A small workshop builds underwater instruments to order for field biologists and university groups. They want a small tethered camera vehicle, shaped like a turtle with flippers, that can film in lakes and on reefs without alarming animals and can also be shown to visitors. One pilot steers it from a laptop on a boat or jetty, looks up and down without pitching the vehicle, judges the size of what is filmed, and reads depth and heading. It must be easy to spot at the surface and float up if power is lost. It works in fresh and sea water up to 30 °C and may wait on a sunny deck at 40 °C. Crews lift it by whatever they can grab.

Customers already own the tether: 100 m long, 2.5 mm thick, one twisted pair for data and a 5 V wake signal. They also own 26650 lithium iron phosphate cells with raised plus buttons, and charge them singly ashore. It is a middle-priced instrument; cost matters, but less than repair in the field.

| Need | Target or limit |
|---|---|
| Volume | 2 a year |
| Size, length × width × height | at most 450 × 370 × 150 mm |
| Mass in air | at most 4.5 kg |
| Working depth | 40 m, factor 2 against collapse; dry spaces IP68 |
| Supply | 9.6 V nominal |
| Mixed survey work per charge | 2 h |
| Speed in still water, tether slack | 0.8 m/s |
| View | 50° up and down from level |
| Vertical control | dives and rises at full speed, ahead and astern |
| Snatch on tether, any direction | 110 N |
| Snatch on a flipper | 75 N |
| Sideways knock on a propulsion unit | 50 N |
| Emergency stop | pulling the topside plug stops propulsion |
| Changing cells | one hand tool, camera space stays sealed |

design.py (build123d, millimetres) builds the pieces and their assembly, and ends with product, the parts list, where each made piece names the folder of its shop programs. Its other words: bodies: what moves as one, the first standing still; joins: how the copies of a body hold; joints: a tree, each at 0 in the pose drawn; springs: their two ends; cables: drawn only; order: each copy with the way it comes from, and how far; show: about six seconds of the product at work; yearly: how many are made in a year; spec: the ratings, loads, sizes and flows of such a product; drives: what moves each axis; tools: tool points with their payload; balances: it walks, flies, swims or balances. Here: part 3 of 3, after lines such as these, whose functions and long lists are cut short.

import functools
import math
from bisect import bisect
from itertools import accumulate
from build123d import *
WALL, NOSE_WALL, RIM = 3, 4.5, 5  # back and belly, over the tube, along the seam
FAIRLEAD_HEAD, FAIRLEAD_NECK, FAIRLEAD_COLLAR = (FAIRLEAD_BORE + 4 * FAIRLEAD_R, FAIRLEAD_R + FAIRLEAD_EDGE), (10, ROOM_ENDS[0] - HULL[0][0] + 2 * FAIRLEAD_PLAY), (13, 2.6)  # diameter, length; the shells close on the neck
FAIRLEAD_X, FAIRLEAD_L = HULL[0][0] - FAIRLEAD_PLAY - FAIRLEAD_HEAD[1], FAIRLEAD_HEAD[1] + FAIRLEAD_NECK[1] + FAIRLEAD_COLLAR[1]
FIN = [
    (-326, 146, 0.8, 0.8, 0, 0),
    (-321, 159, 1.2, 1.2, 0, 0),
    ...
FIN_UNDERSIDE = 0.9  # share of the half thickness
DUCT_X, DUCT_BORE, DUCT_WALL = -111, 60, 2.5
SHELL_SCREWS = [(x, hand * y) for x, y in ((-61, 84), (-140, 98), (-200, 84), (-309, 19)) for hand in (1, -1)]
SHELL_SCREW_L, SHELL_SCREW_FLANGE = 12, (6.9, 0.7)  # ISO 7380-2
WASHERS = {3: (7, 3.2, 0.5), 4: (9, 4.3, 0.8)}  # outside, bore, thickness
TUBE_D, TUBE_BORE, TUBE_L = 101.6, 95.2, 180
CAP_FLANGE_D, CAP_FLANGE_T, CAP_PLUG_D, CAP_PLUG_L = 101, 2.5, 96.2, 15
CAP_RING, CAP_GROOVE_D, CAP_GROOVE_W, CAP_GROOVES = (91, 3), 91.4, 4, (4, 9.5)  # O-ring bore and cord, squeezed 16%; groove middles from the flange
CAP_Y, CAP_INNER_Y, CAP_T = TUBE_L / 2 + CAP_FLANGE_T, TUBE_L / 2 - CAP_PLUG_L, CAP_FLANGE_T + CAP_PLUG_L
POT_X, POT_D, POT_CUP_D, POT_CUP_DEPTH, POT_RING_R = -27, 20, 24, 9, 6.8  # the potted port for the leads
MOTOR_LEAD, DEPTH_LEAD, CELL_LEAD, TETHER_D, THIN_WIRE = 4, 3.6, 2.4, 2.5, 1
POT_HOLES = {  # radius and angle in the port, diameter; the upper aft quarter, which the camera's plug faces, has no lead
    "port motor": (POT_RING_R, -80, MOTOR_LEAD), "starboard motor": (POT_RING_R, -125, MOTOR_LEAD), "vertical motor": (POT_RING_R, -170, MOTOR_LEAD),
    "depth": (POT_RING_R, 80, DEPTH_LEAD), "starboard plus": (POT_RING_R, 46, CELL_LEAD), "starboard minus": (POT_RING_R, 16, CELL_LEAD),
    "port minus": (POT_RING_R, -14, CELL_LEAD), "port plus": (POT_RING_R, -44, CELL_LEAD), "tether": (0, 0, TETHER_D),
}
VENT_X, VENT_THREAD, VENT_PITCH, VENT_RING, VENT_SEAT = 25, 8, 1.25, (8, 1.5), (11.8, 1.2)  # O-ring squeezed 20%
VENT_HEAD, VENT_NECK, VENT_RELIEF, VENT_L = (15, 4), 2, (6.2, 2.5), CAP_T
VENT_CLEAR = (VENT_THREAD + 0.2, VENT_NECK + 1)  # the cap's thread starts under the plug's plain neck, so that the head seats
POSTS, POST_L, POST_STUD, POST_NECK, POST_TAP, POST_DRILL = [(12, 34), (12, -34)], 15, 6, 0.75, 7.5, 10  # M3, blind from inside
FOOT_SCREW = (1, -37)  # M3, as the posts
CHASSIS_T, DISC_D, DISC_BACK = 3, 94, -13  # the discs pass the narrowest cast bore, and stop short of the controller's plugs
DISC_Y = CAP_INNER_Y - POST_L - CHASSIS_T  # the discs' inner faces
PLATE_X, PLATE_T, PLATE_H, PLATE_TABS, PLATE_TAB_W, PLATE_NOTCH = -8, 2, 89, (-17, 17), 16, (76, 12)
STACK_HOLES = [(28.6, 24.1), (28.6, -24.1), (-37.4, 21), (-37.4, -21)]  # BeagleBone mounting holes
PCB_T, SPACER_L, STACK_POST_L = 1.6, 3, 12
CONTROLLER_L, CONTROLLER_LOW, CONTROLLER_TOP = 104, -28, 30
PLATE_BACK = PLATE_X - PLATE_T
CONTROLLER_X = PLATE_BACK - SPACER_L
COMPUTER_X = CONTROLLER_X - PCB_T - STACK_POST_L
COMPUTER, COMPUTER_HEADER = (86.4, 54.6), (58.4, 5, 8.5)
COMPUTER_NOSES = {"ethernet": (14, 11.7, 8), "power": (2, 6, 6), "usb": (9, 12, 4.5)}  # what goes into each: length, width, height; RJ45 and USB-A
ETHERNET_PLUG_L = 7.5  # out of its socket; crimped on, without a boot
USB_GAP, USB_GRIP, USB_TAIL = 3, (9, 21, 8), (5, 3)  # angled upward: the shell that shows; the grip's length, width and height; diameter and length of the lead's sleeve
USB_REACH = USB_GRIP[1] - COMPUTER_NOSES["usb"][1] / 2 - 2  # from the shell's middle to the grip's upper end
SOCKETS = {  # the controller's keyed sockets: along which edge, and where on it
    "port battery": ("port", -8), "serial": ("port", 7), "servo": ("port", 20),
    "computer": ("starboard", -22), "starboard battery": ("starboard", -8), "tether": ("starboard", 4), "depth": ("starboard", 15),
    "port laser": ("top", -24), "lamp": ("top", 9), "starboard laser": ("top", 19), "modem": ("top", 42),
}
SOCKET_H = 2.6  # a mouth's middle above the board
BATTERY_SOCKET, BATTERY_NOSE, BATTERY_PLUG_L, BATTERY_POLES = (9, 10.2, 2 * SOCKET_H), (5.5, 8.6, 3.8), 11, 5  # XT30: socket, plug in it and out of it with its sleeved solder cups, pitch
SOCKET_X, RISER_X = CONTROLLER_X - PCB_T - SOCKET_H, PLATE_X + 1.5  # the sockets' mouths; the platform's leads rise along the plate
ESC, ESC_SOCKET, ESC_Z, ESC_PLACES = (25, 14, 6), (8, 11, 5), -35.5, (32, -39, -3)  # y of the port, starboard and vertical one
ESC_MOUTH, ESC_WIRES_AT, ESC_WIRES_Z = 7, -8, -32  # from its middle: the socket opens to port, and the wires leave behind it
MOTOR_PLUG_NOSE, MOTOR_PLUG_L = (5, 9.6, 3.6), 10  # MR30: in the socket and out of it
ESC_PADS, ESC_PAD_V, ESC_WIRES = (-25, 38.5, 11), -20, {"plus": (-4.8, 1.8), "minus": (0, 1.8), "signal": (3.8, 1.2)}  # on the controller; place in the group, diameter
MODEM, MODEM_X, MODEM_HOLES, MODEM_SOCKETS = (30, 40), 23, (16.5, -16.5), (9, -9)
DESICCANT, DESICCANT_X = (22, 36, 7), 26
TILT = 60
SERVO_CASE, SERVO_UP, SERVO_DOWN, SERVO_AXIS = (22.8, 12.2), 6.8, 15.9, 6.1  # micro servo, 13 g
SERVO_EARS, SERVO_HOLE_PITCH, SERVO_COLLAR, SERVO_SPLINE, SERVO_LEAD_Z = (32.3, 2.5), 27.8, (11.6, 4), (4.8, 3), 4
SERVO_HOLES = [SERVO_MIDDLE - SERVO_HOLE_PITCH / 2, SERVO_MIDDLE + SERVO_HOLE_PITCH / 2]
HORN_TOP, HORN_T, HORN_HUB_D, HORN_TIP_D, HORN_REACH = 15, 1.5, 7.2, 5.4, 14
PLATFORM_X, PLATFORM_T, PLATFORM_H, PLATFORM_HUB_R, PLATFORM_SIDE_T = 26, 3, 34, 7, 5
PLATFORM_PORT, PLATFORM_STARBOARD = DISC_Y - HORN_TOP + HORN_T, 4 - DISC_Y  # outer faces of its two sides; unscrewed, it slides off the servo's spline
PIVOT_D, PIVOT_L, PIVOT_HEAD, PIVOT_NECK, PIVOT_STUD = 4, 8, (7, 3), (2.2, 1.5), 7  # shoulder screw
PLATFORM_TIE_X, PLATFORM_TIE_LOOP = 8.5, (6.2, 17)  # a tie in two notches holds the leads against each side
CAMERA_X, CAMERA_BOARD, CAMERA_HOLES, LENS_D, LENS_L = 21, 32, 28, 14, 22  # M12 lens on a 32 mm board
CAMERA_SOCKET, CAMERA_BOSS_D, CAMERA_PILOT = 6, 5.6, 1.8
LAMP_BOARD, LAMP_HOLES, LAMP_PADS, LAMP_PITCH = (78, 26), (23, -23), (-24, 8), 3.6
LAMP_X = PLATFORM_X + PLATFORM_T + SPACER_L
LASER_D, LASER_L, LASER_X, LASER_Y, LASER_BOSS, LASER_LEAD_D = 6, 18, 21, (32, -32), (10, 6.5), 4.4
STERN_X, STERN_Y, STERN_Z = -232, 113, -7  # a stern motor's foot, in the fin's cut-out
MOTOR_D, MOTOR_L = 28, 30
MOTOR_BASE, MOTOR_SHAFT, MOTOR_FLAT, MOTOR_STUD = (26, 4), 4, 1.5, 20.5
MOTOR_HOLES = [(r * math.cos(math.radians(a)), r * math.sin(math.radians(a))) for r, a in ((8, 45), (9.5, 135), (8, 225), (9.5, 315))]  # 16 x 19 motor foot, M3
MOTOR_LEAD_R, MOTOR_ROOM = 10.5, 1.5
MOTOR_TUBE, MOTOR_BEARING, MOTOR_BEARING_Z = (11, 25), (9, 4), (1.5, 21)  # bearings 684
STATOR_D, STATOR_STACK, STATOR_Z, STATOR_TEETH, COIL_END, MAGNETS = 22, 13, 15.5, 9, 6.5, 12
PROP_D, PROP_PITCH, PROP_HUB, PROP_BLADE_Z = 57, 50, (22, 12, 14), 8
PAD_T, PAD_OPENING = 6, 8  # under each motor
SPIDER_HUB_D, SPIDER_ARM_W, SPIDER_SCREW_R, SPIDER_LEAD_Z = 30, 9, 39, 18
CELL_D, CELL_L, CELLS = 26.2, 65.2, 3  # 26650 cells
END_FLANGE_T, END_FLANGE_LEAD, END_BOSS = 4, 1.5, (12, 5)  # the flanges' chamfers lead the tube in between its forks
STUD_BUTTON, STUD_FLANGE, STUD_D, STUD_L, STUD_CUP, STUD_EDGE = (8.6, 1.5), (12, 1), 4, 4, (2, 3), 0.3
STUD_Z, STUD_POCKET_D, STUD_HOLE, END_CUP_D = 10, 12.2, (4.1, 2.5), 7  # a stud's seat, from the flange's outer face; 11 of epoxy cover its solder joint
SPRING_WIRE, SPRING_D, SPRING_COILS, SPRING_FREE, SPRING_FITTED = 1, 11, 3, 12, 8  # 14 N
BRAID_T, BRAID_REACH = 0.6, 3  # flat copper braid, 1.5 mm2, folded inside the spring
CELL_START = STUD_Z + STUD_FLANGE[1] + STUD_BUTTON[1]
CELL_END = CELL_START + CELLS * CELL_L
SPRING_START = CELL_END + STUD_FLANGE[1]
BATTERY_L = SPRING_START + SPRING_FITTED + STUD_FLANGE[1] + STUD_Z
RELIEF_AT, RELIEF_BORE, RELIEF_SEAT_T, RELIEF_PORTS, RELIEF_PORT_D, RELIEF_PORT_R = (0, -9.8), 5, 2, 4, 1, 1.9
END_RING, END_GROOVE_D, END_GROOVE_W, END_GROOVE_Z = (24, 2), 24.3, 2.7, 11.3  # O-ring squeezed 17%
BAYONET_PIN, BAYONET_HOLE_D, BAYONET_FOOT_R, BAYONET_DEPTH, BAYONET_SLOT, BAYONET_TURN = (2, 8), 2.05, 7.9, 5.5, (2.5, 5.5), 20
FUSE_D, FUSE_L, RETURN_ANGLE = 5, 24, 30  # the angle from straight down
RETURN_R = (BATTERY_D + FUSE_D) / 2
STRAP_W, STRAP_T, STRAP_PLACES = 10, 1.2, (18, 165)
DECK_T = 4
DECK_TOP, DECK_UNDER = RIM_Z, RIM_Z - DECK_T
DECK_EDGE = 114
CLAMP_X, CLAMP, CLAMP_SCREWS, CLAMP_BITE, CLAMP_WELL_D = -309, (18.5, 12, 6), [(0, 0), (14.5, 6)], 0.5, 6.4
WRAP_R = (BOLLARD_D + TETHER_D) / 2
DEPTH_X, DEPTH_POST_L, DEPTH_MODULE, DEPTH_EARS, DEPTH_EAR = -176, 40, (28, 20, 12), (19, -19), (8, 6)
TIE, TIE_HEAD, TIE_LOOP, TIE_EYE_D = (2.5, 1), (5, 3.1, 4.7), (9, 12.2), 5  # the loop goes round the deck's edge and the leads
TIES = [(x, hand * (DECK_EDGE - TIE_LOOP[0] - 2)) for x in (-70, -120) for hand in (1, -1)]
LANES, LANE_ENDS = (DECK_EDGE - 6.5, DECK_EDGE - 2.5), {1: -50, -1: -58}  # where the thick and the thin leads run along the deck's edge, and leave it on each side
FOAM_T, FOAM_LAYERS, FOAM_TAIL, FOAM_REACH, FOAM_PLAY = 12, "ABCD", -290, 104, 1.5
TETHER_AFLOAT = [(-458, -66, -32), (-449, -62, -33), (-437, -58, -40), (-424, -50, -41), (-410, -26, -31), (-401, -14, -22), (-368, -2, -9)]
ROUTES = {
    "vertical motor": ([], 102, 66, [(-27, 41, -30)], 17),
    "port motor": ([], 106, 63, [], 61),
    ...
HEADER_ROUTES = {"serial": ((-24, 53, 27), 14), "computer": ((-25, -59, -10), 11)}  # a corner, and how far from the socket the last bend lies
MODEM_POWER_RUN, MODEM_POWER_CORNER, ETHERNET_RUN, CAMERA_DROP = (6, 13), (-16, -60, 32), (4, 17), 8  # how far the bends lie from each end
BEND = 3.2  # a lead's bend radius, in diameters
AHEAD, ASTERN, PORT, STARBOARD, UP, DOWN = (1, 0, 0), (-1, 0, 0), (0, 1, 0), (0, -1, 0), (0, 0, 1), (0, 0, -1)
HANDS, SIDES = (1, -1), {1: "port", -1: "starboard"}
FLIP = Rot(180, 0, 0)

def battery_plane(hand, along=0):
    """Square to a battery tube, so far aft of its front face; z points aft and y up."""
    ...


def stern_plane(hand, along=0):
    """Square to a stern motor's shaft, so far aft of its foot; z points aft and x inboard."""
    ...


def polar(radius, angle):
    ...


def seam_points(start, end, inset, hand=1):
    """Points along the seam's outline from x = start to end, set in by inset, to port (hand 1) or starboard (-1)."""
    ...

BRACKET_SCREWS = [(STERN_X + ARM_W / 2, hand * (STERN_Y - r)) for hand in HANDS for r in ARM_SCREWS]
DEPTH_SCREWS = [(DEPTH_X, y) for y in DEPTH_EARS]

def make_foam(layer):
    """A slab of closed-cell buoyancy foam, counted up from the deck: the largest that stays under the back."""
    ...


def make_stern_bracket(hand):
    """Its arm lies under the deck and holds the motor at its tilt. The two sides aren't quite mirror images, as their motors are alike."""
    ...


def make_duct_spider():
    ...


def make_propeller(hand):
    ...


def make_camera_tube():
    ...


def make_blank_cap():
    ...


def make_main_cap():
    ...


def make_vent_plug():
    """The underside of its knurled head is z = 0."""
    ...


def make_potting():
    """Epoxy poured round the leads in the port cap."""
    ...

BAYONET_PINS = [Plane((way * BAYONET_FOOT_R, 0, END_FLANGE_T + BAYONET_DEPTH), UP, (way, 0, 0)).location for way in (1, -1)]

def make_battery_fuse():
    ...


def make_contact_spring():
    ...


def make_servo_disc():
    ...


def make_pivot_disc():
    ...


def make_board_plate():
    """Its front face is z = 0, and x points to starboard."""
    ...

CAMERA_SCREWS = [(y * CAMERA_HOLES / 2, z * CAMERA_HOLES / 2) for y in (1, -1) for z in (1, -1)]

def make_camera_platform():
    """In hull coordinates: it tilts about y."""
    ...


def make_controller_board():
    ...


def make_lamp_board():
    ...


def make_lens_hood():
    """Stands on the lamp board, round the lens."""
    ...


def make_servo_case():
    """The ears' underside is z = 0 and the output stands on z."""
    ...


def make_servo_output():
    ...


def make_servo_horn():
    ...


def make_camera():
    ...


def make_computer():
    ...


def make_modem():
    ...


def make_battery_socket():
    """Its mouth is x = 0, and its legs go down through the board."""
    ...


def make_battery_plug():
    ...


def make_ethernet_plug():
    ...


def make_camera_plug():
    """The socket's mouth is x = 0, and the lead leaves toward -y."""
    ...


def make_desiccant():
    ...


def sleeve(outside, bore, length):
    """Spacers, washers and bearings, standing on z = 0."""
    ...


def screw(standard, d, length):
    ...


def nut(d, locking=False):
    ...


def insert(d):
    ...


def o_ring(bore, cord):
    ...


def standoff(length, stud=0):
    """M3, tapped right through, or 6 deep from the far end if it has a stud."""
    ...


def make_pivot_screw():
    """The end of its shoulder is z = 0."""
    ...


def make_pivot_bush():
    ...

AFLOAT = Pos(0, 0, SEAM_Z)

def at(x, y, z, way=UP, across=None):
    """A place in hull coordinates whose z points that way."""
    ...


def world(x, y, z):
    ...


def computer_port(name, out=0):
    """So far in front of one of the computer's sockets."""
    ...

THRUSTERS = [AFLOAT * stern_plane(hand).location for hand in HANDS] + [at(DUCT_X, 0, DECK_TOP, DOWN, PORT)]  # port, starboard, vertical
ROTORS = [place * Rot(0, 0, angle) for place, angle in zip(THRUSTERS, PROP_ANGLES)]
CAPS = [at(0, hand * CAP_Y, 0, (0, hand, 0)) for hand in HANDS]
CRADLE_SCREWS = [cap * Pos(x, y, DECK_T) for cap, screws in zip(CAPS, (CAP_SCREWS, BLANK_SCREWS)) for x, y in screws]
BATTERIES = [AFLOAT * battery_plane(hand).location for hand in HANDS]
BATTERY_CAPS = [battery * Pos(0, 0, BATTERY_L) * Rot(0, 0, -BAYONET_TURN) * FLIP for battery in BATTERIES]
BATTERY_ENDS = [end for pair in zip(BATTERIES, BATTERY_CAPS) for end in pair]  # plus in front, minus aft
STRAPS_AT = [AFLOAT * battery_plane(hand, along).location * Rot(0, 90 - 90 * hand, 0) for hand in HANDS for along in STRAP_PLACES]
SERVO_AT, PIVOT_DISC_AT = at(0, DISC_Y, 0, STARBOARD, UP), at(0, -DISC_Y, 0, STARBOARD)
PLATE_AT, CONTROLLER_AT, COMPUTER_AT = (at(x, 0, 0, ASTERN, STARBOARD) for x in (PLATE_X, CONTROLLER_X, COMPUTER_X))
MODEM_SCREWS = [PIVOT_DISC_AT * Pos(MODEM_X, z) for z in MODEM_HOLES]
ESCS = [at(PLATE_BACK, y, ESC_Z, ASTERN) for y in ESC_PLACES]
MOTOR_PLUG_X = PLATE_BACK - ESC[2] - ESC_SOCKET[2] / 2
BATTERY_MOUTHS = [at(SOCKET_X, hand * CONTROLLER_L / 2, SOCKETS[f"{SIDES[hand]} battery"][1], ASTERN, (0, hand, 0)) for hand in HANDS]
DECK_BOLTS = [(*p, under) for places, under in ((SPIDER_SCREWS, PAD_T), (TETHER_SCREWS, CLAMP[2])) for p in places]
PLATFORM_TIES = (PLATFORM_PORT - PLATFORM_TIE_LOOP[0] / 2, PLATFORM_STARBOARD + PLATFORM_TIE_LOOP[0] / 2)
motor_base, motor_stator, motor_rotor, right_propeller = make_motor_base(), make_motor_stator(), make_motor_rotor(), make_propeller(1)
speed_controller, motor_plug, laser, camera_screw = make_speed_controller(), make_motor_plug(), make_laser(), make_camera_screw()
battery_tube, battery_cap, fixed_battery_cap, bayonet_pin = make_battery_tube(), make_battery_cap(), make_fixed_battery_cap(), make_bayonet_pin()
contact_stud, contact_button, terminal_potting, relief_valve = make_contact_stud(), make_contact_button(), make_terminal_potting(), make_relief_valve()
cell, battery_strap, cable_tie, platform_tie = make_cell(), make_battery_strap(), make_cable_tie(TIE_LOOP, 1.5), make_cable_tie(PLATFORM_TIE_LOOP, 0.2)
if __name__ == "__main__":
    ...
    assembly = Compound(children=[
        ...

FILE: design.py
        *[at(x, y, DECK_TOP) * standoff(DEPTH_POST_L) for x, y in DEPTH_SCREWS],  # Depth post
        *[at(x, y, DECK_TOP + DEPTH_POST_L + DEPTH_EAR[1]) * screw("ISO7380", 3, 12) for x, y in DEPTH_SCREWS],  # Depth screw
        *[at(x, y, DECK_UNDER, DOWN) * sleeve(*WASHERS[3]) for x, y in DEPTH_SCREWS],  # Post washer
        *[at(x, y, DECK_UNDER - WASHERS[3][2], DOWN) * screw("ISO7380", 3, 10) for x, y in DEPTH_SCREWS],  # Post screw
        *[at(x, y, DECK_TOP + under) * screw("ISO7380", 3, 16) for x, y, under in DECK_BOLTS],  # Deck screw
        *[at(x, y, DECK_UNDER, DOWN) * sleeve(*WASHERS[3]) for x, y, _ in DECK_BOLTS],  # Deck washer
        *[at(x, y, DECK_UNDER - WASHERS[3][2], DOWN) * nut(3, locking=True) for x, y, _ in DECK_BOLTS],  # Deck nut
        at(0, 0, DECK_TOP) * make_foam(0),  # Foam A-1
        at(0, 0, DECK_TOP + FOAM_T) * make_foam(1),  # Foam B-1
        at(0, 0, DECK_TOP + 2 * FOAM_T) * make_foam(2),  # Foam C-1
        at(0, 0, DECK_TOP + 3 * FOAM_T) * make_foam(3),  # Foam D-1
        *[at(x, math.copysign(DECK_EDGE - TIE_LOOP[0] / 2, y), DECK_TOP - DECK_T / 2, AHEAD) * cable_tie for x, y in TIES],  # Cable tie
        THRUSTERS[0] * make_stern_bracket(1),  # Stern bracket-1
        THRUSTERS[1] * make_stern_bracket(-1),  # Starboard stern bracket-1
        *[at(x, y, DECK_UNDER) * insert(3) for x, y in BRACKET_SCREWS],  # Bracket insert
        *[at(x, y, DECK_TOP) * sleeve(*WASHERS[3]) for x, y in BRACKET_SCREWS],  # Bracket washer
        *[at(x, y, DECK_TOP + WASHERS[3][2]) * screw("ISO7380", 3, 10) for x, y in BRACKET_SCREWS],  # Bracket screw
        THRUSTERS[2] * make_duct_spider(),  # Duct spider-1
        *[place * motor_base for place in THRUSTERS],  # Motor base
        *[place * motor_stator for place in THRUSTERS],  # Motor stator
        *[place * Pos(0, 0, z) * sleeve(MOTOR_BEARING[0], MOTOR_SHAFT + 0.04, MOTOR_BEARING[1]) for place in THRUSTERS for z in MOTOR_BEARING_Z],  # Motor bearing
        *[place * motor_rotor for place in ROTORS],  # Motor rotor
        *[place * Pos(x, y, -PAD_T) * FLIP * screw("ISO7380", 3, 10) for place in THRUSTERS for x, y in MOTOR_HOLES],  # Motor screw
        ROTORS[1] * Pos(0, 0, MOTOR_L) * make_propeller(-1),  # Left propeller-1
        *[place * Pos(0, 0, MOTOR_L) * right_propeller for place in ROTORS[::2]],  # Right propeller
        *[place * Pos(0, 0, MOTOR_L + PROP_HUB[2]) * nut(4, locking=True) for place in ROTORS],  # Propeller nut
        *[place * Pos(0, 0, END_FLANGE_T) * battery_tube for place in BATTERIES],  # Battery tube
        *[place * fixed_battery_cap for place in BATTERIES],  # Fixed battery cap
        *[place * Pos(*RELIEF_AT) * relief_valve for place in BATTERIES],  # Relief valve
        *[place * battery_cap for place in BATTERY_CAPS],  # Battery cap
        *[place * pin * bayonet_pin for place in BATTERY_CAPS for pin in BAYONET_PINS],  # Bayonet pin
        *[place * Pos(0, 0, END_FLANGE_T + END_GROOVE_Z) * o_ring(*END_RING) for place in BATTERY_CAPS],  # Battery O-ring
        *[place * Pos(0, 0, STUD_Z) * contact_stud for place in BATTERY_ENDS],  # Contact stud
        *[place * terminal_potting for place in BATTERY_ENDS],  # Terminal potting
        *[place * Pos(0, 0, CELL_START + k * CELL_L) * cell for place in BATTERIES for k in range(CELLS)],  # Cell
        *[place * Pos(0, 0, CELL_END) * contact_button for place in BATTERIES],  # Contact button
        *[place * Pos(0, 0, SPRING_START) * make_contact_spring() for place in BATTERIES],  # Contact spring
        *[place * battery_strap for place in STRAPS_AT],  # Battery strap
        *[place * Pos(*polar(RETURN_R, RETURN_ANGLE - 90)) * make_battery_fuse() for place in STRAPS_AT[1::2]],  # Battery fuse
        at(0, -TUBE_L / 2, 0, PORT) * make_camera_tube(),  # Camera tube-1
        CAPS[0] * make_main_cap(),  # Main cap-1
        CAPS[1] * make_blank_cap(),  # Blank cap-1
        *[place * Pos(0, 0, -CAP_FLANGE_T - z) * o_ring(*CAP_RING) for place in CAPS for z in CAP_GROOVES],  # Main O-ring
        CAPS[0] * Pos(POT_X, 0) * make_potting(),  # Port potting-1
        CAPS[0] * Pos(VENT_X, 0) * make_vent_plug(),  # Vent plug-1
        CAPS[0] * Pos(VENT_X, 0, -VENT_SEAT[1] / 2) * o_ring(*VENT_RING),  # Vent O-ring-1
        *[place * sleeve(*WASHERS[4]) for place in CRADLE_SCREWS],  # Cap washer
        *[place * Pos(0, 0, WASHERS[4][2]) * screw("ISO7380", 4, 12) for place in CRADLE_SCREWS],  # Cap screw
        *[at(x, CAP_INNER_Y, z, STARBOARD) * standoff(POST_L, POST_STUD) for x, z in POSTS],  # Chassis post
        *[at(x, DISC_Y, z, STARBOARD) * screw("ISO7380", 3, 8) for x, z in POSTS],  # Chassis screw
        at(0, DISC_Y, 0, STARBOARD) * make_servo_disc(),  # Servo disc-1
        PIVOT_DISC_AT * make_pivot_disc(),  # Pivot disc-1
        PLATE_AT * make_board_plate(),  # Board plate-1
        at(FOOT_SCREW[0], CAP_INNER_Y - PLATE_T, FOOT_SCREW[1], STARBOARD) * screw("ISO7380", 3, 8),  # Foot screw-1
        at(DESICCANT_X, DISC_Y + CHASSIS_T, 0, PORT) * make_desiccant(),  # Desiccant-1
        *[PLATE_AT * Pos(u, v, PLATE_T) * sleeve(6, 3.2, SPACER_L) for u, v in STACK_HOLES],  # Stack spacer
        CONTROLLER_AT * make_controller_board(),  # Controller board-1
        *[place * make_battery_socket() for place in BATTERY_MOUTHS],  # Battery socket
        *[place * make_battery_plug() for place in BATTERY_MOUTHS],  # Battery plug
        *[CONTROLLER_AT * Pos(u, v, PCB_T) * standoff(STACK_POST_L) for u, v in STACK_HOLES],  # Stack post
        *[PLATE_AT * Pos(u, v) * FLIP * screw("ISO7380", 3, 12) for u, v in STACK_HOLES],  # Stack screw
        COMPUTER_AT * make_computer(),  # Computer-1
        *[COMPUTER_AT * Pos(u, v, PCB_T) * screw("ISO7380", 3, 6) for u, v in STACK_HOLES],  # Computer screw
        at(*computer_port("usb"), ASTERN, PORT) * make_camera_plug(),  # Camera plug-1
        at(*computer_port("ethernet"), ASTERN, STARBOARD) * make_ethernet_plug(),  # Ethernet plug-1
        *[place * speed_controller for place in ESCS],  # Speed controller
        *[at(MOTOR_PLUG_X, y + ESC_MOUTH, ESC_Z, ASTERN) * motor_plug for y in ESC_PLACES],  # Motor plug
        PIVOT_DISC_AT * Pos(MODEM_X, 0, CHASSIS_T + SPACER_L) * make_modem(),  # Modem-1
        *[place * Pos(0, 0, CHASSIS_T) * sleeve(5, 2.7, SPACER_L) for place in MODEM_SCREWS],  # Modem spacer
        *[place * FLIP * screw("ISO7380", 2.5, 10) for place in MODEM_SCREWS],  # Modem screw
        *[place * Pos(0, 0, CHASSIS_T + SPACER_L + PCB_T) * nut(2.5) for place in MODEM_SCREWS],  # Modem nut
        SERVO_AT * make_servo_case(),  # Servo case-1
        SERVO_AT * make_servo_output(),  # Servo output-1
        at(0, DISC_Y, 0, STARBOARD) * make_servo_horn(),  # Servo horn-1
        *[SERVO_AT * Pos(x, 0, SERVO_EARS[1]) * screw("ISO4762", 2, 8) for x in SERVO_HOLES],  # Servo screw
        *[SERVO_AT * Pos(x, 0, -CHASSIS_T) * Rot(180, 0, 90) * nut(2) for x in SERVO_HOLES],  # Servo nut
        at(HORN_REACH, PLATFORM_PORT - PLATFORM_SIDE_T, 0, STARBOARD) * screw("ISO4762", 2, 8),  # Horn screw-1
        at(HORN_REACH, PLATFORM_PORT, 0, PORT) * nut(2),  # Horn nut-1
        AFLOAT * make_camera_platform(),  # Camera platform-1
        *[at(PLATFORM_TIE_X, y, 0, AHEAD) * platform_tie for y in PLATFORM_TIES],  # Platform tie
        at(0, PLATFORM_STARBOARD, 0, STARBOARD) * insert(3),  # Pivot insert-1
        at(0, PLATFORM_STARBOARD, 0, STARBOARD) * make_pivot_screw(),  # Pivot screw-1
        PIVOT_DISC_AT * Pos(0, 0, CHASSIS_T) * make_pivot_bush(),  # Pivot bush-1
        at(CAMERA_X, 0, 0, AHEAD) * make_camera(),  # Camera-1
        *[at(CAMERA_X, y, z, ASTERN) * camera_screw for y, z in CAMERA_SCREWS],  # Camera screw
        *[at(LASER_X, y, 0, AHEAD) * laser for y in LASER_Y],  # Laser
        at(LAMP_X, 0, 0, AHEAD) * make_lamp_board(),  # Lamp board-1
        at(LAMP_X + PCB_T, 0, 0, AHEAD) * make_lens_hood(),  # Lens hood-1
        *[at(LAMP_X, y, 0, ASTERN) * sleeve(5, 2.7, SPACER_L) for y in LAMP_HOLES],  # Lamp spacer
        *[at(LAMP_X + PCB_T, y, 0, AHEAD) * screw("ISO7380", 2.5, 10) for y in LAMP_HOLES],  # Lamp screw
        *[at(PLATFORM_X, y, 0, ASTERN, UP) * nut(2.5) for y in LAMP_HOLES],  # Lamp nut
    ])


# ---------------------------------------------------------------- wiring
def waypoint(body, point, way):
    return [body, world(*point), [round(c, 3) for c in way.normalized()]]


def lead(d, finish, *corners, tilting=0):
    """A cable in straight runs between rounded corners; so many of its first points tilt with the camera."""
    points = [Vector(p) for p in corners]
    ways = [(q - p).normalized() for p, q in zip(points, points[1:])]
    run = [(points[0], ways[0])]
    for corner, before, after in zip(points[1:], ways, ways[1:]):
        back = BEND * d * math.tan(math.radians(before.get_angle(after)) / 2)
        run += [(corner - before * back, before), (corner + after * back, after)]
    run.append((points[-1], ways[-1]))
    return {"d": d, "finish": finish, "through": [waypoint("camera" if k < tilting else "hull", p, way) for k, (p, way) in enumerate(run)]}


def plugged(name, out=7, pole=0):
    """The last two corners of a lead that ends in one of the controller's sockets."""
    edge, place = SOCKETS[name]
    if edge == "top":
        return [(SOCKET_X, -place, CONTROLLER_TOP + far) for far in (out, 0)]
    return [(SOCKET_X, (CONTROLLER_L / 2 + far) * (1 if edge == "port" else -1), place + pole * BATTERY_POLES / 2) for far in (out, BATTERY_PLUG_L if pole else 0)]

def potted(name, finish, start, plug):
    """A lead from its start in the hull, through the port cap's potting, to its plug."""
    radius, angle, d = POT_HOLES[name]
    x, z = polar(radius, angle)
    outside, before, after, inside, last = ROUTES[name]
    return lead(d, finish, *start, *outside, (POT_X + x, before, z), (POT_X + x, after, z), *inside, (plug[0], last, plug[2]), plug)


def battery_point(hand, along, inboard=0, up=0):
    return tuple(battery_plane(hand, along).from_local_coords((hand * inboard, up)))


def motor_plug_back(k):
    return MOTOR_PLUG_X, ESC_PLACES[k] + ESC_MOUTH + MOTOR_PLUG_L, ESC_Z


def stern_lead(hand):
    """From the coils through the bracket and along under the deck's edge; the starboard one then crosses behind the camera tube."""
    from_motor = [tuple(stern_plane(hand, along).from_local_coords((MOTOR_LEAD_R, 0))) for along in (COIL_END, -20)]
    under_deck = [(x, hand * LANES[0], DECK_UNDER - MOTOR_LEAD / 2) for x in (-165, LANE_ENDS[hand])]
    return potted(f"{SIDES[hand]} motor", "black rubber", from_motor + under_deck, motor_plug_back(HANDS.index(hand)))


def vertical_lead():
    """Up through the spider, out by the duct's slot and along the deck."""
    rise = [(DUCT_X, MOTOR_LEAD_R, z) for z in (DECK_TOP - COIL_END, SPIDER_LEAD_Z)]
    across = [(DUCT_X, 50, SPIDER_LEAD_Z), (DUCT_X + 4, 85, 5), *[(x, LANES[0], DECK_TOP + MOTOR_LEAD / 2) for x in (DUCT_X + 14, LANE_ENDS[1])]]
    return potted("vertical motor", "black rubber", rise + across, motor_plug_back(2))


def battery_leads(hand):
    """Minus comes back along the tube through its fuse and runs on beside plus; a braid, soldered at both ends, takes the current past the spring."""
    side, cup, back = SIDES[hand], STUD_Z - STUD_L + STUD_CUP[1], polar(RETURN_R, RETURN_ANGLE - 90)
    turn = END_BOSS[1] + BEND * CELL_LEAD
    plus, minus = (plugged(f"{side} battery", pole=way * hand)[-1] for way in (-1, 1))
    front = [battery_point(hand, along) for along in (cup, -turn)]
    rear = [battery_point(hand, along) for along in (BATTERY_L - cup, BATTERY_L + turn)] + [battery_point(hand, BATTERY_L + turn, *polar(RETURN_R, RETURN_ANGLE - 80))]
    fuse = [battery_point(hand, STRAP_PLACES[1] + way * FUSE_L / 2, *back) for way in (1, -1)]
    folded = (SPRING_START + STUD_BUTTON[1] + BRAID_T / 2, BATTERY_L - CELL_START - BRAID_T / 2)
    braid = [battery_point(hand, along, 0, way * BRAID_REACH) for along, ways in zip(folded, ((-1, 1), (1, -1))) for way in ways]
    return [potted(f"{side} plus", "red plastic", front, plus),
            lead(CELL_LEAD, "black plastic", *rear, fuse[0]),
            potted(f"{side} minus", "black plastic", [fuse[1], battery_point(hand, 0, *back)], minus),
            lead(BRAID_T, "copper", *braid)]


def tether():
    """In by the fairlead, round the bollard, over the clamp's foot and then under it, round the foam and along the port edge of the deck."""
    z, tail = DECK_TOP + TETHER_D / 2, (FAIRLEAD_X, 0, 0)
    high, low, corner = z + CLAMP[2] + 0.2, z - CLAMP_BITE / 2, WRAP_R / math.cos(math.pi / 8)
    heights = [*6 * [high], high - 2, high - 4, z + 0.5, z, low]
    wrap = [(CLAMP_X + corner * math.cos(a := math.radians(45 * k - 112.5)), corner * math.sin(a), up) for k, up in enumerate(heights)]
    clamped = [tail, (FAIRLEAD_X + FAIRLEAD_L - 1, 0, 0), *wrap, (CLAMP_X + WRAP_R, CLAMP[1] + 2, low), (FOAM_TAIL - 5, 23, z)]
    round_the_foam = [(x, y, z) for x, y in seam_points(-301, -211, RIM + 7)[::4]] + [(-180, LANES[1], z)]
    aboard = potted("tether", "#d9e2cf plastic", [*clamped, *round_the_foam, (LANE_ENDS[1], LANES[1], z)], plugged("tether")[-1])
    line = [Vector(p) for p in (TETHER_AFLOAT[0], *TETHER_AFLOAT, tail)]
    return aboard | {"through": [waypoint("hull", p, after - before) for before, p, after in zip(line, line[1:], line[2:])] + aboard["through"]}


def depth_lead():
    """Forward over the foam, down through the deck's window and along under its edge."""
    x, z = DEPTH_X + DEPTH_MODULE[1] / 2, DECK_TOP + DEPTH_POST_L + DEPTH_MODULE[2] - DEPTH_LEAD / 2
    return potted("depth", "grey plastic", [(x + along, 8, z) for along in (0, 8)], plugged("depth")[-1])


def header_lead(name, finish, y, row):
    """Soldered to a header's tails under the computer, as the tube leaves no room for a plug on top or in the power jack; out between the boards to its socket."""
    corner, last = HEADER_ROUTES[name]
    return lead(2, finish, (COMPUTER_X + 1, y, row * ((COMPUTER[1] - COMPUTER_HEADER[1]) / 2 - 2)), corner, *plugged(name, last))


def camera_lead():
    """From the camera toward the tilt axis, up the plate, through its notch, over the boards and down into its plug."""
    slack = [(CAMERA_X - 3, CAMERA_SOCKET, 0), (8, CAMERA_SOCKET, 0), (RISER_X, -2, 0), (RISER_X, -2, 39.5)]
    x, y, z = computer_port("usb", USB_GAP + USB_GRIP[0] / 2)
    return lead(2.5, "black plastic", *slack, *[(x, y, z + USB_REACH + USB_TAIL[1] + far) for far in (CAMERA_DROP, 0)], tilting=1)


def platform_leads(start, pitch, height, socket):
    """Two wires through the nearer tie at that height, then in a slack bow along the tilt axis and up behind the platform's sweep."""
    x, y, z = start
    side = PLATFORM_PORT - PLATFORM_SIDE_T - 0.6 if y > 0 else PLATFORM_STARBOARD + PLATFORM_SIDE_T + 0.6
    rise = [(RISER_X, -SOCKETS[socket][1], up) for up in (2 * height, CONTROLLER_TOP + 6)] + plugged(socket, 6)
    wires = []
    for way, finish in ((1, "red plastic"), (-1, "black plastic")):
        from_load = [(along, y + way * pitch / 2, z) for along in (x, CAMERA_X - 5)]
        tied = [(PLATFORM_TIE_X + along, side, height + way) for along in (4.5, -6)]
        wires.append(lead(THIN_WIRE, finish, *from_load, *tied, *[(p, q + way, r) for p, q, r in rise], tilting=6))
    return wires


def servo_leads():
    y, z = DISC_Y + SERVO_DOWN - SERVO_LEAD_Z, SOCKETS["servo"][1]
    return [lead(THIN_WIRE, finish, (way, y, SERVO_AXIS), (way, y, z + 2 * way), *[(p, q, z + 2 * way) for p, q, _ in plugged("servo", y - CONTROLLER_L / 2)])
            for way, finish in ((1, "brown plastic"), (0, "red plastic"), (-1, "orange plastic"))]


def esc_leads():
    face, back = CONTROLLER_X - PCB_T, PLATE_BACK - ESC[2]
    colours = ("red plastic", "black plastic", "white plastic")
    return [lead(d, finish, *[(x, -u - off, ESC_PAD_V) for x in (face, back - 6.5)], *[(x, y + ESC_WIRES_AT - off, ESC_WIRES_Z) for x in (back - 6.5, back)])
            for u, y in zip(ESC_PADS, ESC_PLACES) for (off, d), finish in zip(ESC_WIRES.values(), colours)]


def modem_leads():
    """Power and the tether's signal from the controller, and Ethernet to the computer."""
    x, y = MODEM_X - MODEM[0] / 2, -DISC_Y - CHASSIS_T - SPACER_L - PCB_T - SOCKET_H
    power, data = ([(x - far, y, z) for far in (0, run[0])] for z, run in zip(MODEM_SOCKETS, (MODEM_POWER_RUN, ETHERNET_RUN)))
    return [lead(2, "grey plastic", *power, MODEM_POWER_CORNER, *plugged("modem", MODEM_POWER_RUN[1])),
            lead(2.5, "blue plastic", *data, *[computer_port("ethernet", ETHERNET_PLUG_L + far) for far in (ETHERNET_RUN[1], 0)])]


# ---------------------------------------------------------------- the product
def copies(name, *numbers):
    return [f"{name}-{k}" for k in numbers]


def first(name, count):
    return copies(name, *range(1, count + 1))


def put(what, way=None, travel=20):
    step = {"put": [what] if isinstance(what, str) else what}
    return step | {"from": list(way), "travel": travel} if way else step


def in_place(what, how):
    return put(what) | {"in_place": how}


def group(name, *steps):
    return {"group": name, "steps": list(steps)}


def made(folder, material, finish, **more):
    return {"folder": folder, "material": material, "finish": finish, **more}


def bought(name, material, finish, grams, **more):
    return {"bought": name, "material": material, "finish": finish, "grams": grams, **more}


def stainless(name):
    return {"bought": name, "material": "stainless steel 316", "finish": "stainless steel"}


def thread(male, d, pitch, start, end):
    return {"male": male, "d": d, "pitch": pitch, "from": list(start), "to": list(end)}


def motor_steps(n, way):
    """The motor of thruster n comes from that way, its screws from the other, and its propeller and nut follow."""
    motor = [f"Motor base-{n}", f"Motor stator-{n}", *copies("Motor bearing", 2 * n - 1, 2 * n), f"Motor rotor-{n}"]
    screws = copies("Motor screw", *range(4 * n - 3, 4 * n + 1))
    return [put(motor, way), put(screws, [-c for c in way]), put(PROPELLERS[n - 1], way, 30), put(f"Propeller nut-{n}", way)]


def battery_groups(n):
    """The stud is soldered to its lead, spring, braid and button before it goes into its acrylic cap."""
    plane = battery_plane(HANDS[n - 1])
    aft, fore = (tuple(plane.z_dir * way) for way in (1, -1))
    cells = [put(f"Cell-{CELLS * (n - 1) + k + 1}", aft, BATTERY_L) for k in range(CELLS)]
    pins = [put(f"Bayonet pin-{2 * n - 1 + k}", tuple(Plane(BATTERY_CAPS[n - 1] * pin).z_dir)) for k, pin in enumerate(BAYONET_PINS)]
    locked = put(f"@minus end {n}", aft, 30) | {"turn": {"at": world(*plane.origin), "axis": list(aft), "angle": BAYONET_TURN}}
    return [group(f"plus end {n}", put(f"Fixed battery cap-{n}"), put(f"Contact stud-{2 * n - 1}", aft), in_place(f"Terminal potting-{2 * n - 1}", "poured")),
            group(f"spring contact {n}", put(f"Contact stud-{2 * n}"), put(f"Contact spring-{n}", fore), put(f"Contact button-{n}", fore)),
            group(f"minus end {n}", put(f"Battery cap-{n}"), *pins, put(f"@spring contact {n}", fore),
                  in_place(f"Terminal potting-{2 * n}", "poured"), put(f"Battery O-ring-{n}", fore)),
            group(f"battery {n}", put(f"Battery tube-{n}"), put(f"@plus end {n}", fore), *cells, locked, put(f"Relief valve-{n}", fore))]


def cap_rings(n, inward):
    return [put(name, inward) for name in copies("Main O-ring", 2 * n - 1, 2 * n)]


YELLOW = "#f0d23c paint"
MOTOR = "flooded brushless outrunner motor 2213, 700 KV, 12 V, 12 A, coated stator, M4 stud with flat"
SERVO = "hobby servo micro 13 g, digital, metal gears, 0.25 N m"
PROPELLERS = ["Right propeller-1", "Left propeller-1", "Right propeller-2"]
BRACKETS = ["Stern bracket-1", "Starboard stern bracket-1"]
FOAMS = [f"Foam {letter}-1" for letter in FOAM_LAYERS]
THRUST = [tuple(-Plane(place).z_dir) for place in THRUSTERS]
THRUSTER_NAMES = ["port propeller", "starboard propeller", "vertical propeller"]
PLATFORM_LOAD = ["Camera platform-1", "Pivot insert-1", *first("Platform tie", 2), "Camera-1", *first("Camera screw", 4), *first("Laser", 2),
                 "Lamp board-1", "Lens hood-1", *first("Lamp spacer", 2), *first("Lamp screw", 2), *first("Lamp nut", 2)]

product = {
    "name": "Turtle ROV",
    "yearly": 2,
    "pieces": {
        "Lower shell": made("lower_shell", "PA12", YELLOW),
        "Upper shell": made("upper_shell", "PA12", YELLOW),
        "Duct lid": made("duct_lid", "PA12", YELLOW),
        "Deck": made("deck", "acrylic", "dark grey plastic"),
        "Cradle": made("cradle", "acrylic", "dark grey plastic"),
        "Plain cradle": made("plain_cradle", "PETG", "black plastic"),
        "Battery fork": made("battery_fork", "acrylic", "dark grey plastic"),
        "Tether clamp": made("tether_clamp", "PETG", "black plastic"),
        "Tether fairlead": made("tether_fairlead", "acetal (POM)", "#f0d23c plastic"),
        **{f"Foam {letter}": made(f"foam_{letter.lower()}", "foam", "#d8cfa8 plastic") for letter in FOAM_LAYERS},
        "Trim weight": made("trim_weight", "stainless steel 316", "stainless steel"),
        "Stern bracket": made("stern_bracket", "PETG", "black plastic"),
        "Starboard stern bracket": made("starboard_stern_bracket", "PETG", "black plastic"),
        "Duct spider": made("duct_spider", "PETG", "black plastic"),
        "Battery tube": made("battery_tube", "acrylic", "clear"),
        "Battery cap": made("battery_cap", "acrylic", "clear"),
        "Fixed battery cap": made("fixed_battery_cap", "acrylic", "clear"),
        "Contact button": made("contact_button", "brass C360", "nickel"),
        "Contact stud": made("contact_stud", "brass C360", "nickel"),
        "Contact spring": made("contact_spring", "spring steel", "nickel"),
        "Camera tube": made("camera_tube", "acrylic", "clear"),
        "Main cap": made("main_cap", "aluminium 6061-T6", "aluminium",
                         threads=[thread(False, VENT_THREAD, VENT_PITCH, (VENT_X, 0, -VENT_CLEAR[1]), (VENT_X, 0, -CAP_T))]),
        "Blank cap": made("blank_cap", "aluminium 6061-T6", "aluminium"),
        "Vent plug": made("vent_plug", "acetal (POM)", "white plastic",
                          threads=[thread(True, VENT_THREAD, VENT_PITCH, (0, 0, -VENT_NECK - VENT_RELIEF[1]), (0, 0, -VENT_L))]),
        "Servo disc": made("servo_disc", "acrylic", "white plastic"),
        "Pivot disc": made("pivot_disc", "acrylic", "white plastic"),
        "Board plate": made("board_plate", "aluminium 5052-H32", "aluminium"),
        "Camera platform": made("camera_platform", "PETG", "grey plastic"),
        "Lens hood": made("lens_hood", "PA12", "black plastic"),  # dyed nylon, which bears the heat of the lamp board under it
        "Controller board": made("controller_board", "FR4", "green plastic"),
        "Lamp board": made("lamp_board", "FR4", "white plastic"),
        "Motor base": bought(MOTOR, "aluminium", "grey paint", 6, threads=[thread(False, 3, 0.5, (x, y, 0), (x, y, MOTOR_BASE[1])) for x, y in MOTOR_HOLES]),
        "Motor stator": bought(MOTOR, "steel and copper", "copper", 26),
        "Motor bearing": bought(MOTOR, "stainless steel", "stainless steel", 1),
        "Motor rotor": bought(MOTOR, "steel", "grey paint", 27,
                              threads=[thread(True, MOTOR_SHAFT, 0.7, (0, 0, MOTOR_L + MOTOR_STUD), (0, 0, MOTOR_L + PROP_HUB[2] - 2))]),
        "Left propeller": bought("marine propeller 57 x 50, two blades, left hand, 4 mm bore with flat", "PA6-GF30", "black plastic", 5.3),
        "Right propeller": bought("marine propeller 57 x 50, two blades, right hand, 4 mm bore with flat", "PA6-GF30", "black plastic", 5.3),
        "Cell": bought("LiFePO4 cell 26650, raised plus button, 3.2 V, 3.3 Ah, 20 A", "steel", "#3f8f4f plastic", 82),
        "Battery fuse": bought("in-line fuse 25 A, 32 V, solid body, in a sealed sleeve 5 x 24", "polyolefin", "black plastic", 1),
        "Relief valve": bought("umbrella valve 7 mm, for a 1.6 mm hole in a 2 mm seat, opens at 0.2 bar, holds 10 bar back", "silicone", "red rubber", 0.04),
        "Motor plug": bought("MR30 cable plug, three poles, 15 A, keyed", "pa66", "yellow plastic", 1.2),
        "Battery socket": bought("XT30PW-M board socket, two poles, 15 A, 30 A peak, keyed", "pa66", "yellow plastic", 1.1),
        "Battery plug": bought("XT30U-F cable plug, two poles, 15 A, 30 A peak, keyed", "pa66", "yellow plastic", 1),
        "Camera plug": bought("USB-A plug, angled to the side, low grip, moulded on the camera's 2.5 mm lead", "pvc", "black plastic", 4),
        "Ethernet plug": bought("RJ45 crimp plug, without boot", "pc", "clear", 1.3),
        "Battery strap": bought("hook-and-loop strap 10 x 200", "nylon", "black plastic", 1.5, flexible=True),
        **{name: bought("cable tie 2.5 x 100, nylon, 80 N", "pa66", "black plastic", 0.3, flexible=True) for name in ("Cable tie", "Platform tie")},
        "Terminal potting": bought("potting epoxy", "epoxy", "black plastic", 0.5),
        "Port potting": bought("potting epoxy, port cap", "epoxy", "black plastic", 6.5),
        "Depth module": bought("potted depth and heading module, 30 bar, I2C, 5 V", "epoxy", "black plastic", 10),
        "Computer": bought("single-board computer BeagleBone Black, 5 V, 2 W", "FR4", "black plastic", 40),
        "Modem": bought("powerline Ethernet modem module, 5 V, 1.5 W", "FR4", "green plastic", 12),
        "Speed controller": bought("reversible sensorless brushless speed controller, 7 to 13 V, 20 A", "FR4", "blue plastic", 9),
        "Camera": bought("USB board camera 1080p, 32 x 32, M12 lens, 5 V, 1 W", "FR4", "black plastic", 14),
        "Laser": bought("red laser module 6 x 18, 650 nm, 1 mW, 5 V, 20 mA", "brass", "brass", 2.5),
        "Desiccant": bought("silica gel packet 3 g", "paper", "white plastic", 3),
        "Servo case": bought(SERVO, "pa6, glass-filled", "black plastic", 12.7),
        "Servo output": bought(SERVO, "brass", "brass", 0.69),
        "Servo horn": bought("micro servo horn, one arm, 21-tooth spline, with its screw", "pom", "white plastic", 0.4),
        "Pivot screw": bought("shoulder screw 4 x 8, M3, 12.9", "steel", "blackened steel", 1.9,
                              threads=[thread(True, 3, 0.5, (0, 0, -PIVOT_NECK[1]), (0, 0, -PIVOT_STUD))]),
        "Pivot bush": bought("flanged plain bush 4 x 5.5 x 4, flange 9.5, plastic", "pom", "grey plastic", 0.1),
        "Chassis post": bought("male-female hexagon standoff M3 x 15 + 6, 5.5 across flats, brass", "brass", "brass", 3.34,
                               threads=[thread(True, 3, 0.5, (0, 0, -POST_NECK), (0, 0, -POST_STUD)), thread(False, 3, 0.5, (0, 0, POST_L), (0, 0, POST_L - 6))]),
        "Stack post": bought("hexagon standoff M3 x 12, female-female, 5.5 across flats, brass", "brass", "brass", 2.11,
                             threads=[thread(False, 3, 0.5, (0, 0, z), (0, 0, STACK_POST_L / 2)) for z in (0, STACK_POST_L)]),
        "Depth post": bought("hexagon standoff M3 x 40, female-female, 5.5 across flats, brass", "brass", "brass", 6.5,
                             threads=[thread(False, 3, 0.5, (0, 0, z), (0, 0, DEPTH_POST_L / 2)) for z in (0, DEPTH_POST_L)]),
        "Shell screw": bought("flanged button head screw ISO 7380-2 M3 x 12, A4", "stainless steel 316", "stainless steel", 0.9,
                              threads=[thread(True, 3, 0.5, (0, 0, 0), (0, 0, -SHELL_SCREW_L))]),
        "Stack spacer": bought("round spacer M3 x 3, bore 3.2, outside 6, nylon", "nylon", "white plastic", 0.07),
        **{name: bought("round spacer M2.5 x 3, bore 2.7, outside 5, nylon", "nylon", "white plastic", 0.05) for name in ("Modem spacer", "Lamp spacer")},
        "Main O-ring": {"bought": "ORING 91x3", "material": "rubber NBR"},
        "Battery O-ring": {"bought": "ORING 24x2", "material": "rubber NBR"},
        "Vent O-ring": {"bought": "ORING 8x1.5", "material": "rubber NBR"},
        **{name: {"bought": "INSERT M3x5"} for name in ("Shell insert", "Lid insert", "Bracket insert", "Cradle insert", "Pivot insert")},
        "Weight insert": {"bought": "INSERT M4x6"},
        **{name: stainless(size) for name, size in {
            "Fore weight screw": "ISO7380 M4x25", "Aft weight screw": "ISO7380 M4x12", "Weight washer": "ISO7089 M4",
            "Deck screw": "ISO7380 M3x16", "Deck washer": "ISO7089 M3", "Deck nut": "ISO10511 M3", "Bracket washer": "ISO7089 M3", "Cap washer": "ISO7089 M4",
            "Lid screw": "ISO7380 M3x10", "Depth screw": "ISO7380 M3x12", "Post screw": "ISO7380 M3x10", "Post washer": "ISO7089 M3",
            "Foot screw": "ISO7380 M3x8", "Bayonet pin": "ISO2338 2x8", "Cradle screw": "ISO7380 M3x10", "Cradle washer": "ISO7089 M3",
            "Bracket screw": "ISO7380 M3x10", "Motor screw": "ISO7380 M3x10", "Propeller nut": "ISO10511 M4", "Cap screw": "ISO7380 M4x12", "Chassis screw": "ISO7380 M3x8",
            "Stack screw": "ISO7380 M3x12", "Computer screw": "ISO7380 M3x6", "Modem screw": "ISO7380 M2.5x10", "Modem nut": "ISO4032 M2.5",
            "Servo screw": "ISO4762 M2x8", "Servo nut": "ISO4032 M2", "Horn screw": "ISO4762 M2x8", "Horn nut": "ISO4032 M2",
            "Camera screw": "TAPPING 2.2x6.5", "Lamp screw": "ISO7380 M2.5x10", "Lamp nut": "ISO4032 M2.5"}.items()},
    },
    "bodies": {
        "hull": ["Lower shell-1"],
        **{name: [f"Motor rotor-{n}", PROPELLERS[n - 1], f"Propeller nut-{n}"] for n, name in enumerate(THRUSTER_NAMES, 1)},
        "camera": [*PLATFORM_LOAD, "Servo output-1", "Servo horn-1", "Horn screw-1", "Horn nut-1", "Pivot screw-1"],
    },
    "joins": [
        *[[name, "Duct lid-1", "press"] for name in first("Lid insert", 2)],
        *[[name, "Upper shell-1", "press"] for name in first("Shell insert", len(SHELL_SCREWS))],
        *[[name, "Lower shell-1", "press"] for name in first("Weight insert", 4)],
        *[[f"Bracket insert-{k}", BRACKETS[(k - 1) // 2], "press"] for k in range(1, 5)],
        ["Cradle insert-1", "Plain cradle-1", "press"],
        ["Pivot insert-1", "Camera platform-1", "press"],
        *[[name, "Deck-1", "glue"] for name in ["Cradle-1", *first("Battery fork", 4), FOAMS[0]]],
        *[[upper, lower, "glue"] for lower, upper in zip(FOAMS, FOAMS[1:])],
        *[[name, "Deck-1", "tie"] for name in first("Cable tie", 4)],
        *[[f"Battery strap-{k}", f"Battery tube-{(k + 1) // 2}", "tie"] for k in range(1, 5)],  # hook and loop, closed under the tube
        *[[f"Battery strap-{2 * n}", f"Battery fuse-{n}", "tie"] for n in (1, 2)],
        *[[f"Fixed battery cap-{n}", f"Battery tube-{n}", "glue"] for n in (1, 2)],
        *[[f"Relief valve-{n}", f"Fixed battery cap-{n}", "snap"] for n in (1, 2)],
        *[[f"Bayonet pin-{k}", f"Battery cap-{(k + 1) // 2}", "glue"] for k in range(1, 5)],
        *[[f"{name}-{2 * n - 1}", f"Fixed battery cap-{n}", "glue"] for name in ("Contact stud", "Terminal potting") for n in (1, 2)],
        *[[f"{name}-{2 * n}", f"Battery cap-{n}", "glue"] for name in ("Contact stud", "Terminal potting") for n in (1, 2)],
        *[[f"Contact spring-{n}", name, "solder"] for n in (1, 2) for name in (f"Contact stud-{2 * n}", f"Contact button-{n}")],
        ["Port potting-1", "Main cap-1", "glue"],
        *[["Board plate-1", name, "glue"] for name in ("Servo disc-1", "Pivot disc-1")],
        *[["Board plate-1", name, "glue"] for name in first("Speed controller", 3)],  # heat-conducting tape, so that they can be changed
        *[[name, "Controller board-1", "solder"] for name in first("Battery socket", 2)],
        # Plugs are held by their sprung contacts or their latch
        *[[f"Motor plug-{n}", f"Speed controller-{n}", "press"] for n in (1, 2, 3)],
        *[[f"Battery plug-{n}", f"Battery socket-{n}", "press"] for n in (1, 2)],
        *[[name, "Computer-1", "press"] for name in ("Camera plug-1", "Ethernet plug-1")],
        ["Lens hood-1", "Lamp board-1", "glue"],  # heat-resistant epoxy
        ["Desiccant-1", "Servo disc-1", "glue"],  # double-sided tape
        ["Pivot bush-1", "Pivot disc-1", "press"],
        ["Servo horn-1", "Servo output-1", "press"],  # pushed onto the spline and held by its own screw
        *[[name, "Camera platform-1", "glue"] for name in first("Laser", 2)],
        *[[name, "Camera platform-1", "tie"] for name in first("Platform tie", 2)],
    ],
    "joints": [
        *[{"name": name, "type": "hinge", "on": "hull", "moves": name, "at": [round(c, 2) for c in (place * Pos(0, 0, STATOR_Z)).position], "axis": list(way)}
          for name, place, way in zip(THRUSTER_NAMES, THRUSTERS, THRUST)],
        {"name": "camera tilt", "type": "hinge", "on": "hull", "moves": "camera", "at": world(0, 0, 0), "axis": list(STARBOARD), "range": [-TILT, TILT]},
    ],
    "springs": [{"copy": f"Contact spring-{n}", "from": ["hull", world(*battery_point(hand, SPRING_START))],
                 "to": ["hull", world(*battery_point(hand, SPRING_START + SPRING_FITTED))]} for n, hand in enumerate(HANDS, 1)],
    # 700 rpm/V gives 0.0136 N m an ampere and 6700 rpm at 9.6 V: 7.5 A rated, 12 A peak. A stern propeller then pushes 12 N at 3900 rpm.
    # The oval throttles the vertical one to 4 N down and 1 N up, which the hull's lift helps: at full speed ahead 2.3 N are left to dive,
    # and astern, where the propellers give 70%, 0.5 N to rise. For sea water, 0.1 kg more of trim weight takes up the added lift
    "drives": [
        *[{"joint": name, "by": [f"Motor stator-{n}", f"Motor rotor-{n}"], "rated": 0.1, "peak": 0.16, "speed": 40200} for n, name in enumerate(THRUSTER_NAMES, 1)],
        {"joint": "camera tilt", "by": ["Servo case-1", "Servo output-1"], "rated": 0.08, "peak": 0.25, "speed": 600},
    ],
    "tools": [{"on": "Camera-1", "at": world(CAMERA_X + LENS_L, 0, 0), "payload_kg": 0}],
    "balances": True,
    # Rails
    #   pack, 9.6 V, 2 x 19 A peak: two strings of three cells. Each has a 25 A fuse at its tube, and comes in by an XT30 plug, a 20 A fuse, a switching FET
    #     and an ideal diode, so that no string charges a flat or wrongly loaded one. A string has about 90 milliohms and sags to 7.9 V at peak
    # The microcontroller reads both strings, and holds the thrust back to keep them above 7.5 V.
    #     Braking motors can't feed the cells, so two suppressors hold the rail under 12.8 V, even if all three are stopped from full speed in air (1.8 J, 30 A)
    #     Some seconds under 7.2 V open the switches, and they stay open until charged cells give 9.3 V
    #   5 V, 2.4 A peak: the controller's 3 A step-down converter, for computer, camera, modem, servo, lasers, depth module and microcontroller
    #   wake, 5 V, 40 uA: from the topside box on the tether's pair. It holds each FET on by a transistor of its own,
    #     so pulling the topside plug is the stop button, however the strings differ.
    #   The stern propellers have no guards: it is launched and recovered with that plug pulled
    # Loads and inputs
    #   three motors, 12 A peak each, sensorless, no brakes: a 20 A speed controller each, soldered to the pack rail and a PWM pad; three twisted wires of 0.75 mm2 and an MR30 plug
    #   tilt servo, 1 A stall, with its own potentiometer: "servo" socket, three-core lead
    #   lamps, 0.3 A behind a 0.75 A resettable fuse, and lasers, 2 x 20 mA: low-side FETs behind the "lamp" and "laser" sockets, two-core leads
    #   camera: USB lead to the computer. Computer: "computer" socket for power, "serial" socket to the microcontroller, Ethernet lead to the modem
    #   modem: "modem" socket for power and the tether's signal. Depth and heading module: "depth" socket, I2C, four-core lead
    # Plugs: JST EH for the lamps, which run on the pack; JST PH for the 5 V loads; Molex PicoBlade for tether and serial link. Plugs that are alike have their supply on the same pins
    "cables": [
        tether(), *map(stern_lead, HANDS), vertical_lead(), *battery_leads(1), *battery_leads(-1), depth_lead(), *esc_leads(), *servo_leads(),
        header_lead("serial", "grey plastic", 14, 1), header_lead("computer", "black plastic", -18, -1), *modem_leads(), camera_lead(),
        *platform_leads((LAMP_X, *LAMP_PADS), LAMP_PITCH, 5, "lamp"),
        *[wire for y, side in zip(LASER_Y, ("port", "starboard")) for wire in platform_leads((LASER_X, y, 0), 2, -5, f"{side} laser")],
    ],
    # Eight screws free both shells. With the lower one off, cells and weights are in reach; with both off, the thrusters' screws, and the two that free the starboard cradle
    "order": [
        *[group(name, put(BRACKETS[n - 1]), put(copies("Bracket insert", 2 * n - 1, 2 * n), UP), *motor_steps(n, [-c for c in THRUST[n - 1]]))
          for n, name in ((1, "port thruster"), (2, "starboard thruster"))],
        group("vertical thruster", put("Duct spider-1"), *motor_steps(3, DOWN)),
        *battery_groups(1), *battery_groups(2),
        group("platform", put("Camera platform-1"), put("Pivot insert-1", STARBOARD),
              put("Camera-1", ASTERN, 30), put(first("Camera screw", 4), ASTERN), put(first("Laser", 2), AHEAD),
              put(first("Lamp spacer", 2), AHEAD), put("Lamp board-1", AHEAD), put(first("Lamp screw", 2), AHEAD), put(first("Lamp nut", 2), ASTERN), put("Lens hood-1", AHEAD),
              put("Servo horn-1", PORT), put("Horn screw-1", STARBOARD), put("Horn nut-1", PORT), in_place(first("Platform tie", 2), "tied")),
        group("servo mount", put("Servo disc-1"), put(["Servo case-1", "Servo output-1"], STARBOARD, 30),
              put(first("Servo screw", 2), STARBOARD), put(first("Servo nut", 2), PORT), put("Desiccant-1", PORT)),
        group("controller", put("Controller board-1"), put(first("Battery socket", 2), ASTERN)),
        group("boards", put("Board plate-1"), put(first("Stack screw", 4), AHEAD), put(first("Stack spacer", 4), ASTERN),
              put("@controller", ASTERN), put(first("Stack post", 4), ASTERN), put(first("Speed controller", 3), ASTERN),
              put("Computer-1", ASTERN), put(first("Computer screw", 4), ASTERN)),
        group("pivot mount", put("Pivot disc-1"), put("Pivot bush-1", STARBOARD), put(first("Modem screw", 2), PORT),
              put(first("Modem spacer", 2), STARBOARD), put("Modem-1", STARBOARD), put(first("Modem nut", 2), STARBOARD)),
        group("port cap", put("Main cap-1"), in_place("Port potting-1", "poured"), *cap_rings(1, STARBOARD)),
        group("starboard cap", put("Blank cap-1"), *cap_rings(2, PORT)),
        group("starboard cradle", put("Plain cradle-1"), put("Cradle insert-1", DOWN)),
        group("electronics", put("@port cap"), put(first("Chassis post", 2), STARBOARD), put("@servo mount", STARBOARD), put(first("Chassis screw", 2), STARBOARD),
              put("@platform", STARBOARD), put("@boards", STARBOARD), put("Foot screw-1", STARBOARD), put("@pivot mount", STARBOARD), put("Pivot screw-1", STARBOARD),
              put(first("Motor plug", 3)) | {"path": [[0, MOTOR_PLUG_NOSE[0] + 1, 0], [-20, 0, -20]]},
              *[put(name) | {"path": [[0, hand * (nose[0] + 1), 0], [-30, 0, 0]]} for name, hand, nose in (
                  ("Battery plug-1", 1, BATTERY_NOSE), ("Battery plug-2", -1, BATTERY_NOSE),
                  ("Camera plug-1", 1, COMPUTER_NOSES["usb"]), ("Ethernet plug-1", -1, COMPUTER_NOSES["ethernet"]))]),
        # The port cap is screwed to its cradle while its leads' ends are still loose, and stays there: only then are they spliced, clamped and tied down.
        # Tube, blank cap and starboard cradle go on last, and come off again without moving a lead
        group("carrier", put("Deck-1"), put("Cradle-1", AHEAD, 40), put(first("Battery fork", 4), DOWN),
              put("@electronics", AHEAD, 70), put(first("Cap washer", 2), PORT), put(first("Cap screw", 2), PORT),
              put("@vertical thruster", UP, 60), put("Tether clamp-1", UP),
              put(first("Deck screw", 4), UP), put(first("Deck washer", 4), DOWN), put(first("Deck nut", 4), DOWN),
              put(first("Depth post", 2), UP), put(first("Post washer", 2), DOWN), put(first("Post screw", 2), DOWN),
              put(["@port thruster", "@starboard thruster"], DOWN, 40), put(first("Bracket washer", 4), UP), put(first("Bracket screw", 4), UP),
              put(["@battery 1", "@battery 2"], DOWN, 40), put(first("Battery fuse", 2), DOWN), in_place(first("Battery strap", 4), "tied"),
              *[put(name, UP, 50) for name in FOAMS], put("Depth module-1", UP), put(first("Depth screw", 2), UP), in_place(first("Cable tie", 4), "tied"),
              put("Camera tube-1", STARBOARD, TUBE_L + 30), put("@starboard cap", STARBOARD, 30), put("Vent O-ring-1", PORT), put("Vent plug-1", PORT),
              put("@starboard cradle", AHEAD, 40), put("Cradle washer-1", DOWN), put("Cradle screw-1", DOWN), put("Cap washer-3", STARBOARD), put("Cap screw-3", STARBOARD)),
        group("lid", put("Duct lid-1"), put(first("Lid insert", 2), DOWN)),
        group("carapace", put("Upper shell-1"), put(first("Shell insert", len(SHELL_SCREWS)), DOWN), put("@lid", UP, 30), put(first("Lid screw", 2), DOWN, 60)),
        put("Lower shell-1"), put(first("Weight insert", 4), UP), *[put(name, UP, 60) for name in first("Trim weight", 4)],
        put(first("Weight washer", 4), UP, 50), put(first("Fore weight screw", 2) + first("Aft weight screw", 2), UP, 60),
        put("@carrier", UP, 70), put("Tether fairlead-1", UP),  # it was threaded onto the tether before the potting
        put("@carapace", UP, 70), put(first("Shell screw", len(SHELL_SCREWS)), DOWN, 70),
    ],
    "show": [
        {"move": {"vertical propeller": -1080, "camera tilt": -TILT}, "seconds": 1.5, "steady": True},
        {"move": {"port propeller": 1440, "starboard propeller": -1440, "camera tilt": 0}, "light": True, "seconds": 1.5, "steady": True},
        {"move": {"port propeller": 2520, "starboard propeller": -360, "camera tilt": TILT}, "seconds": 1.5, "steady": True},
        {"move": {"port propeller": 3600, "starboard propeller": -1440, "vertical propeller": 0, "camera tilt": 0}, "seconds": 1.5, "steady": True},
    ],
    "spec": {
        "grams": 3800,
        "size": [400, 328, 129], "volts": 9.6, "ip": 68, "run_hours": 2,
        "loads": [{"on": "Tether clamp-1", "newtons": 110, "way": list(ASTERN)},  # snatched by the tether: three times its weight
                  {"on": "Tether fairlead-1", "newtons": 110, "way": list(PORT), "at": world(FAIRLEAD_X + FAIRLEAD_HEAD[1], 0, 0)},  # the same from the side
                  {"on": "Upper shell-1", "newtons": 75, "way": list(UP), "at": world(FIN[2][0], FIN[2][1] - 14, -FIN_UNDERSIDE * FIN[2][2])},  # snatched by a fin
                  {"on": "Motor base-1", "newtons": 50, "way": list(PORT), "at": world(STERN_X - MOTOR_TUBE[1], STERN_Y, STERN_Z)},  # a knock on a thruster
                  *[{"on": f"Motor base-{n}", "newtons": 12, "way": list(way)} for n, way in enumerate(THRUST, 1)]],
    },
}
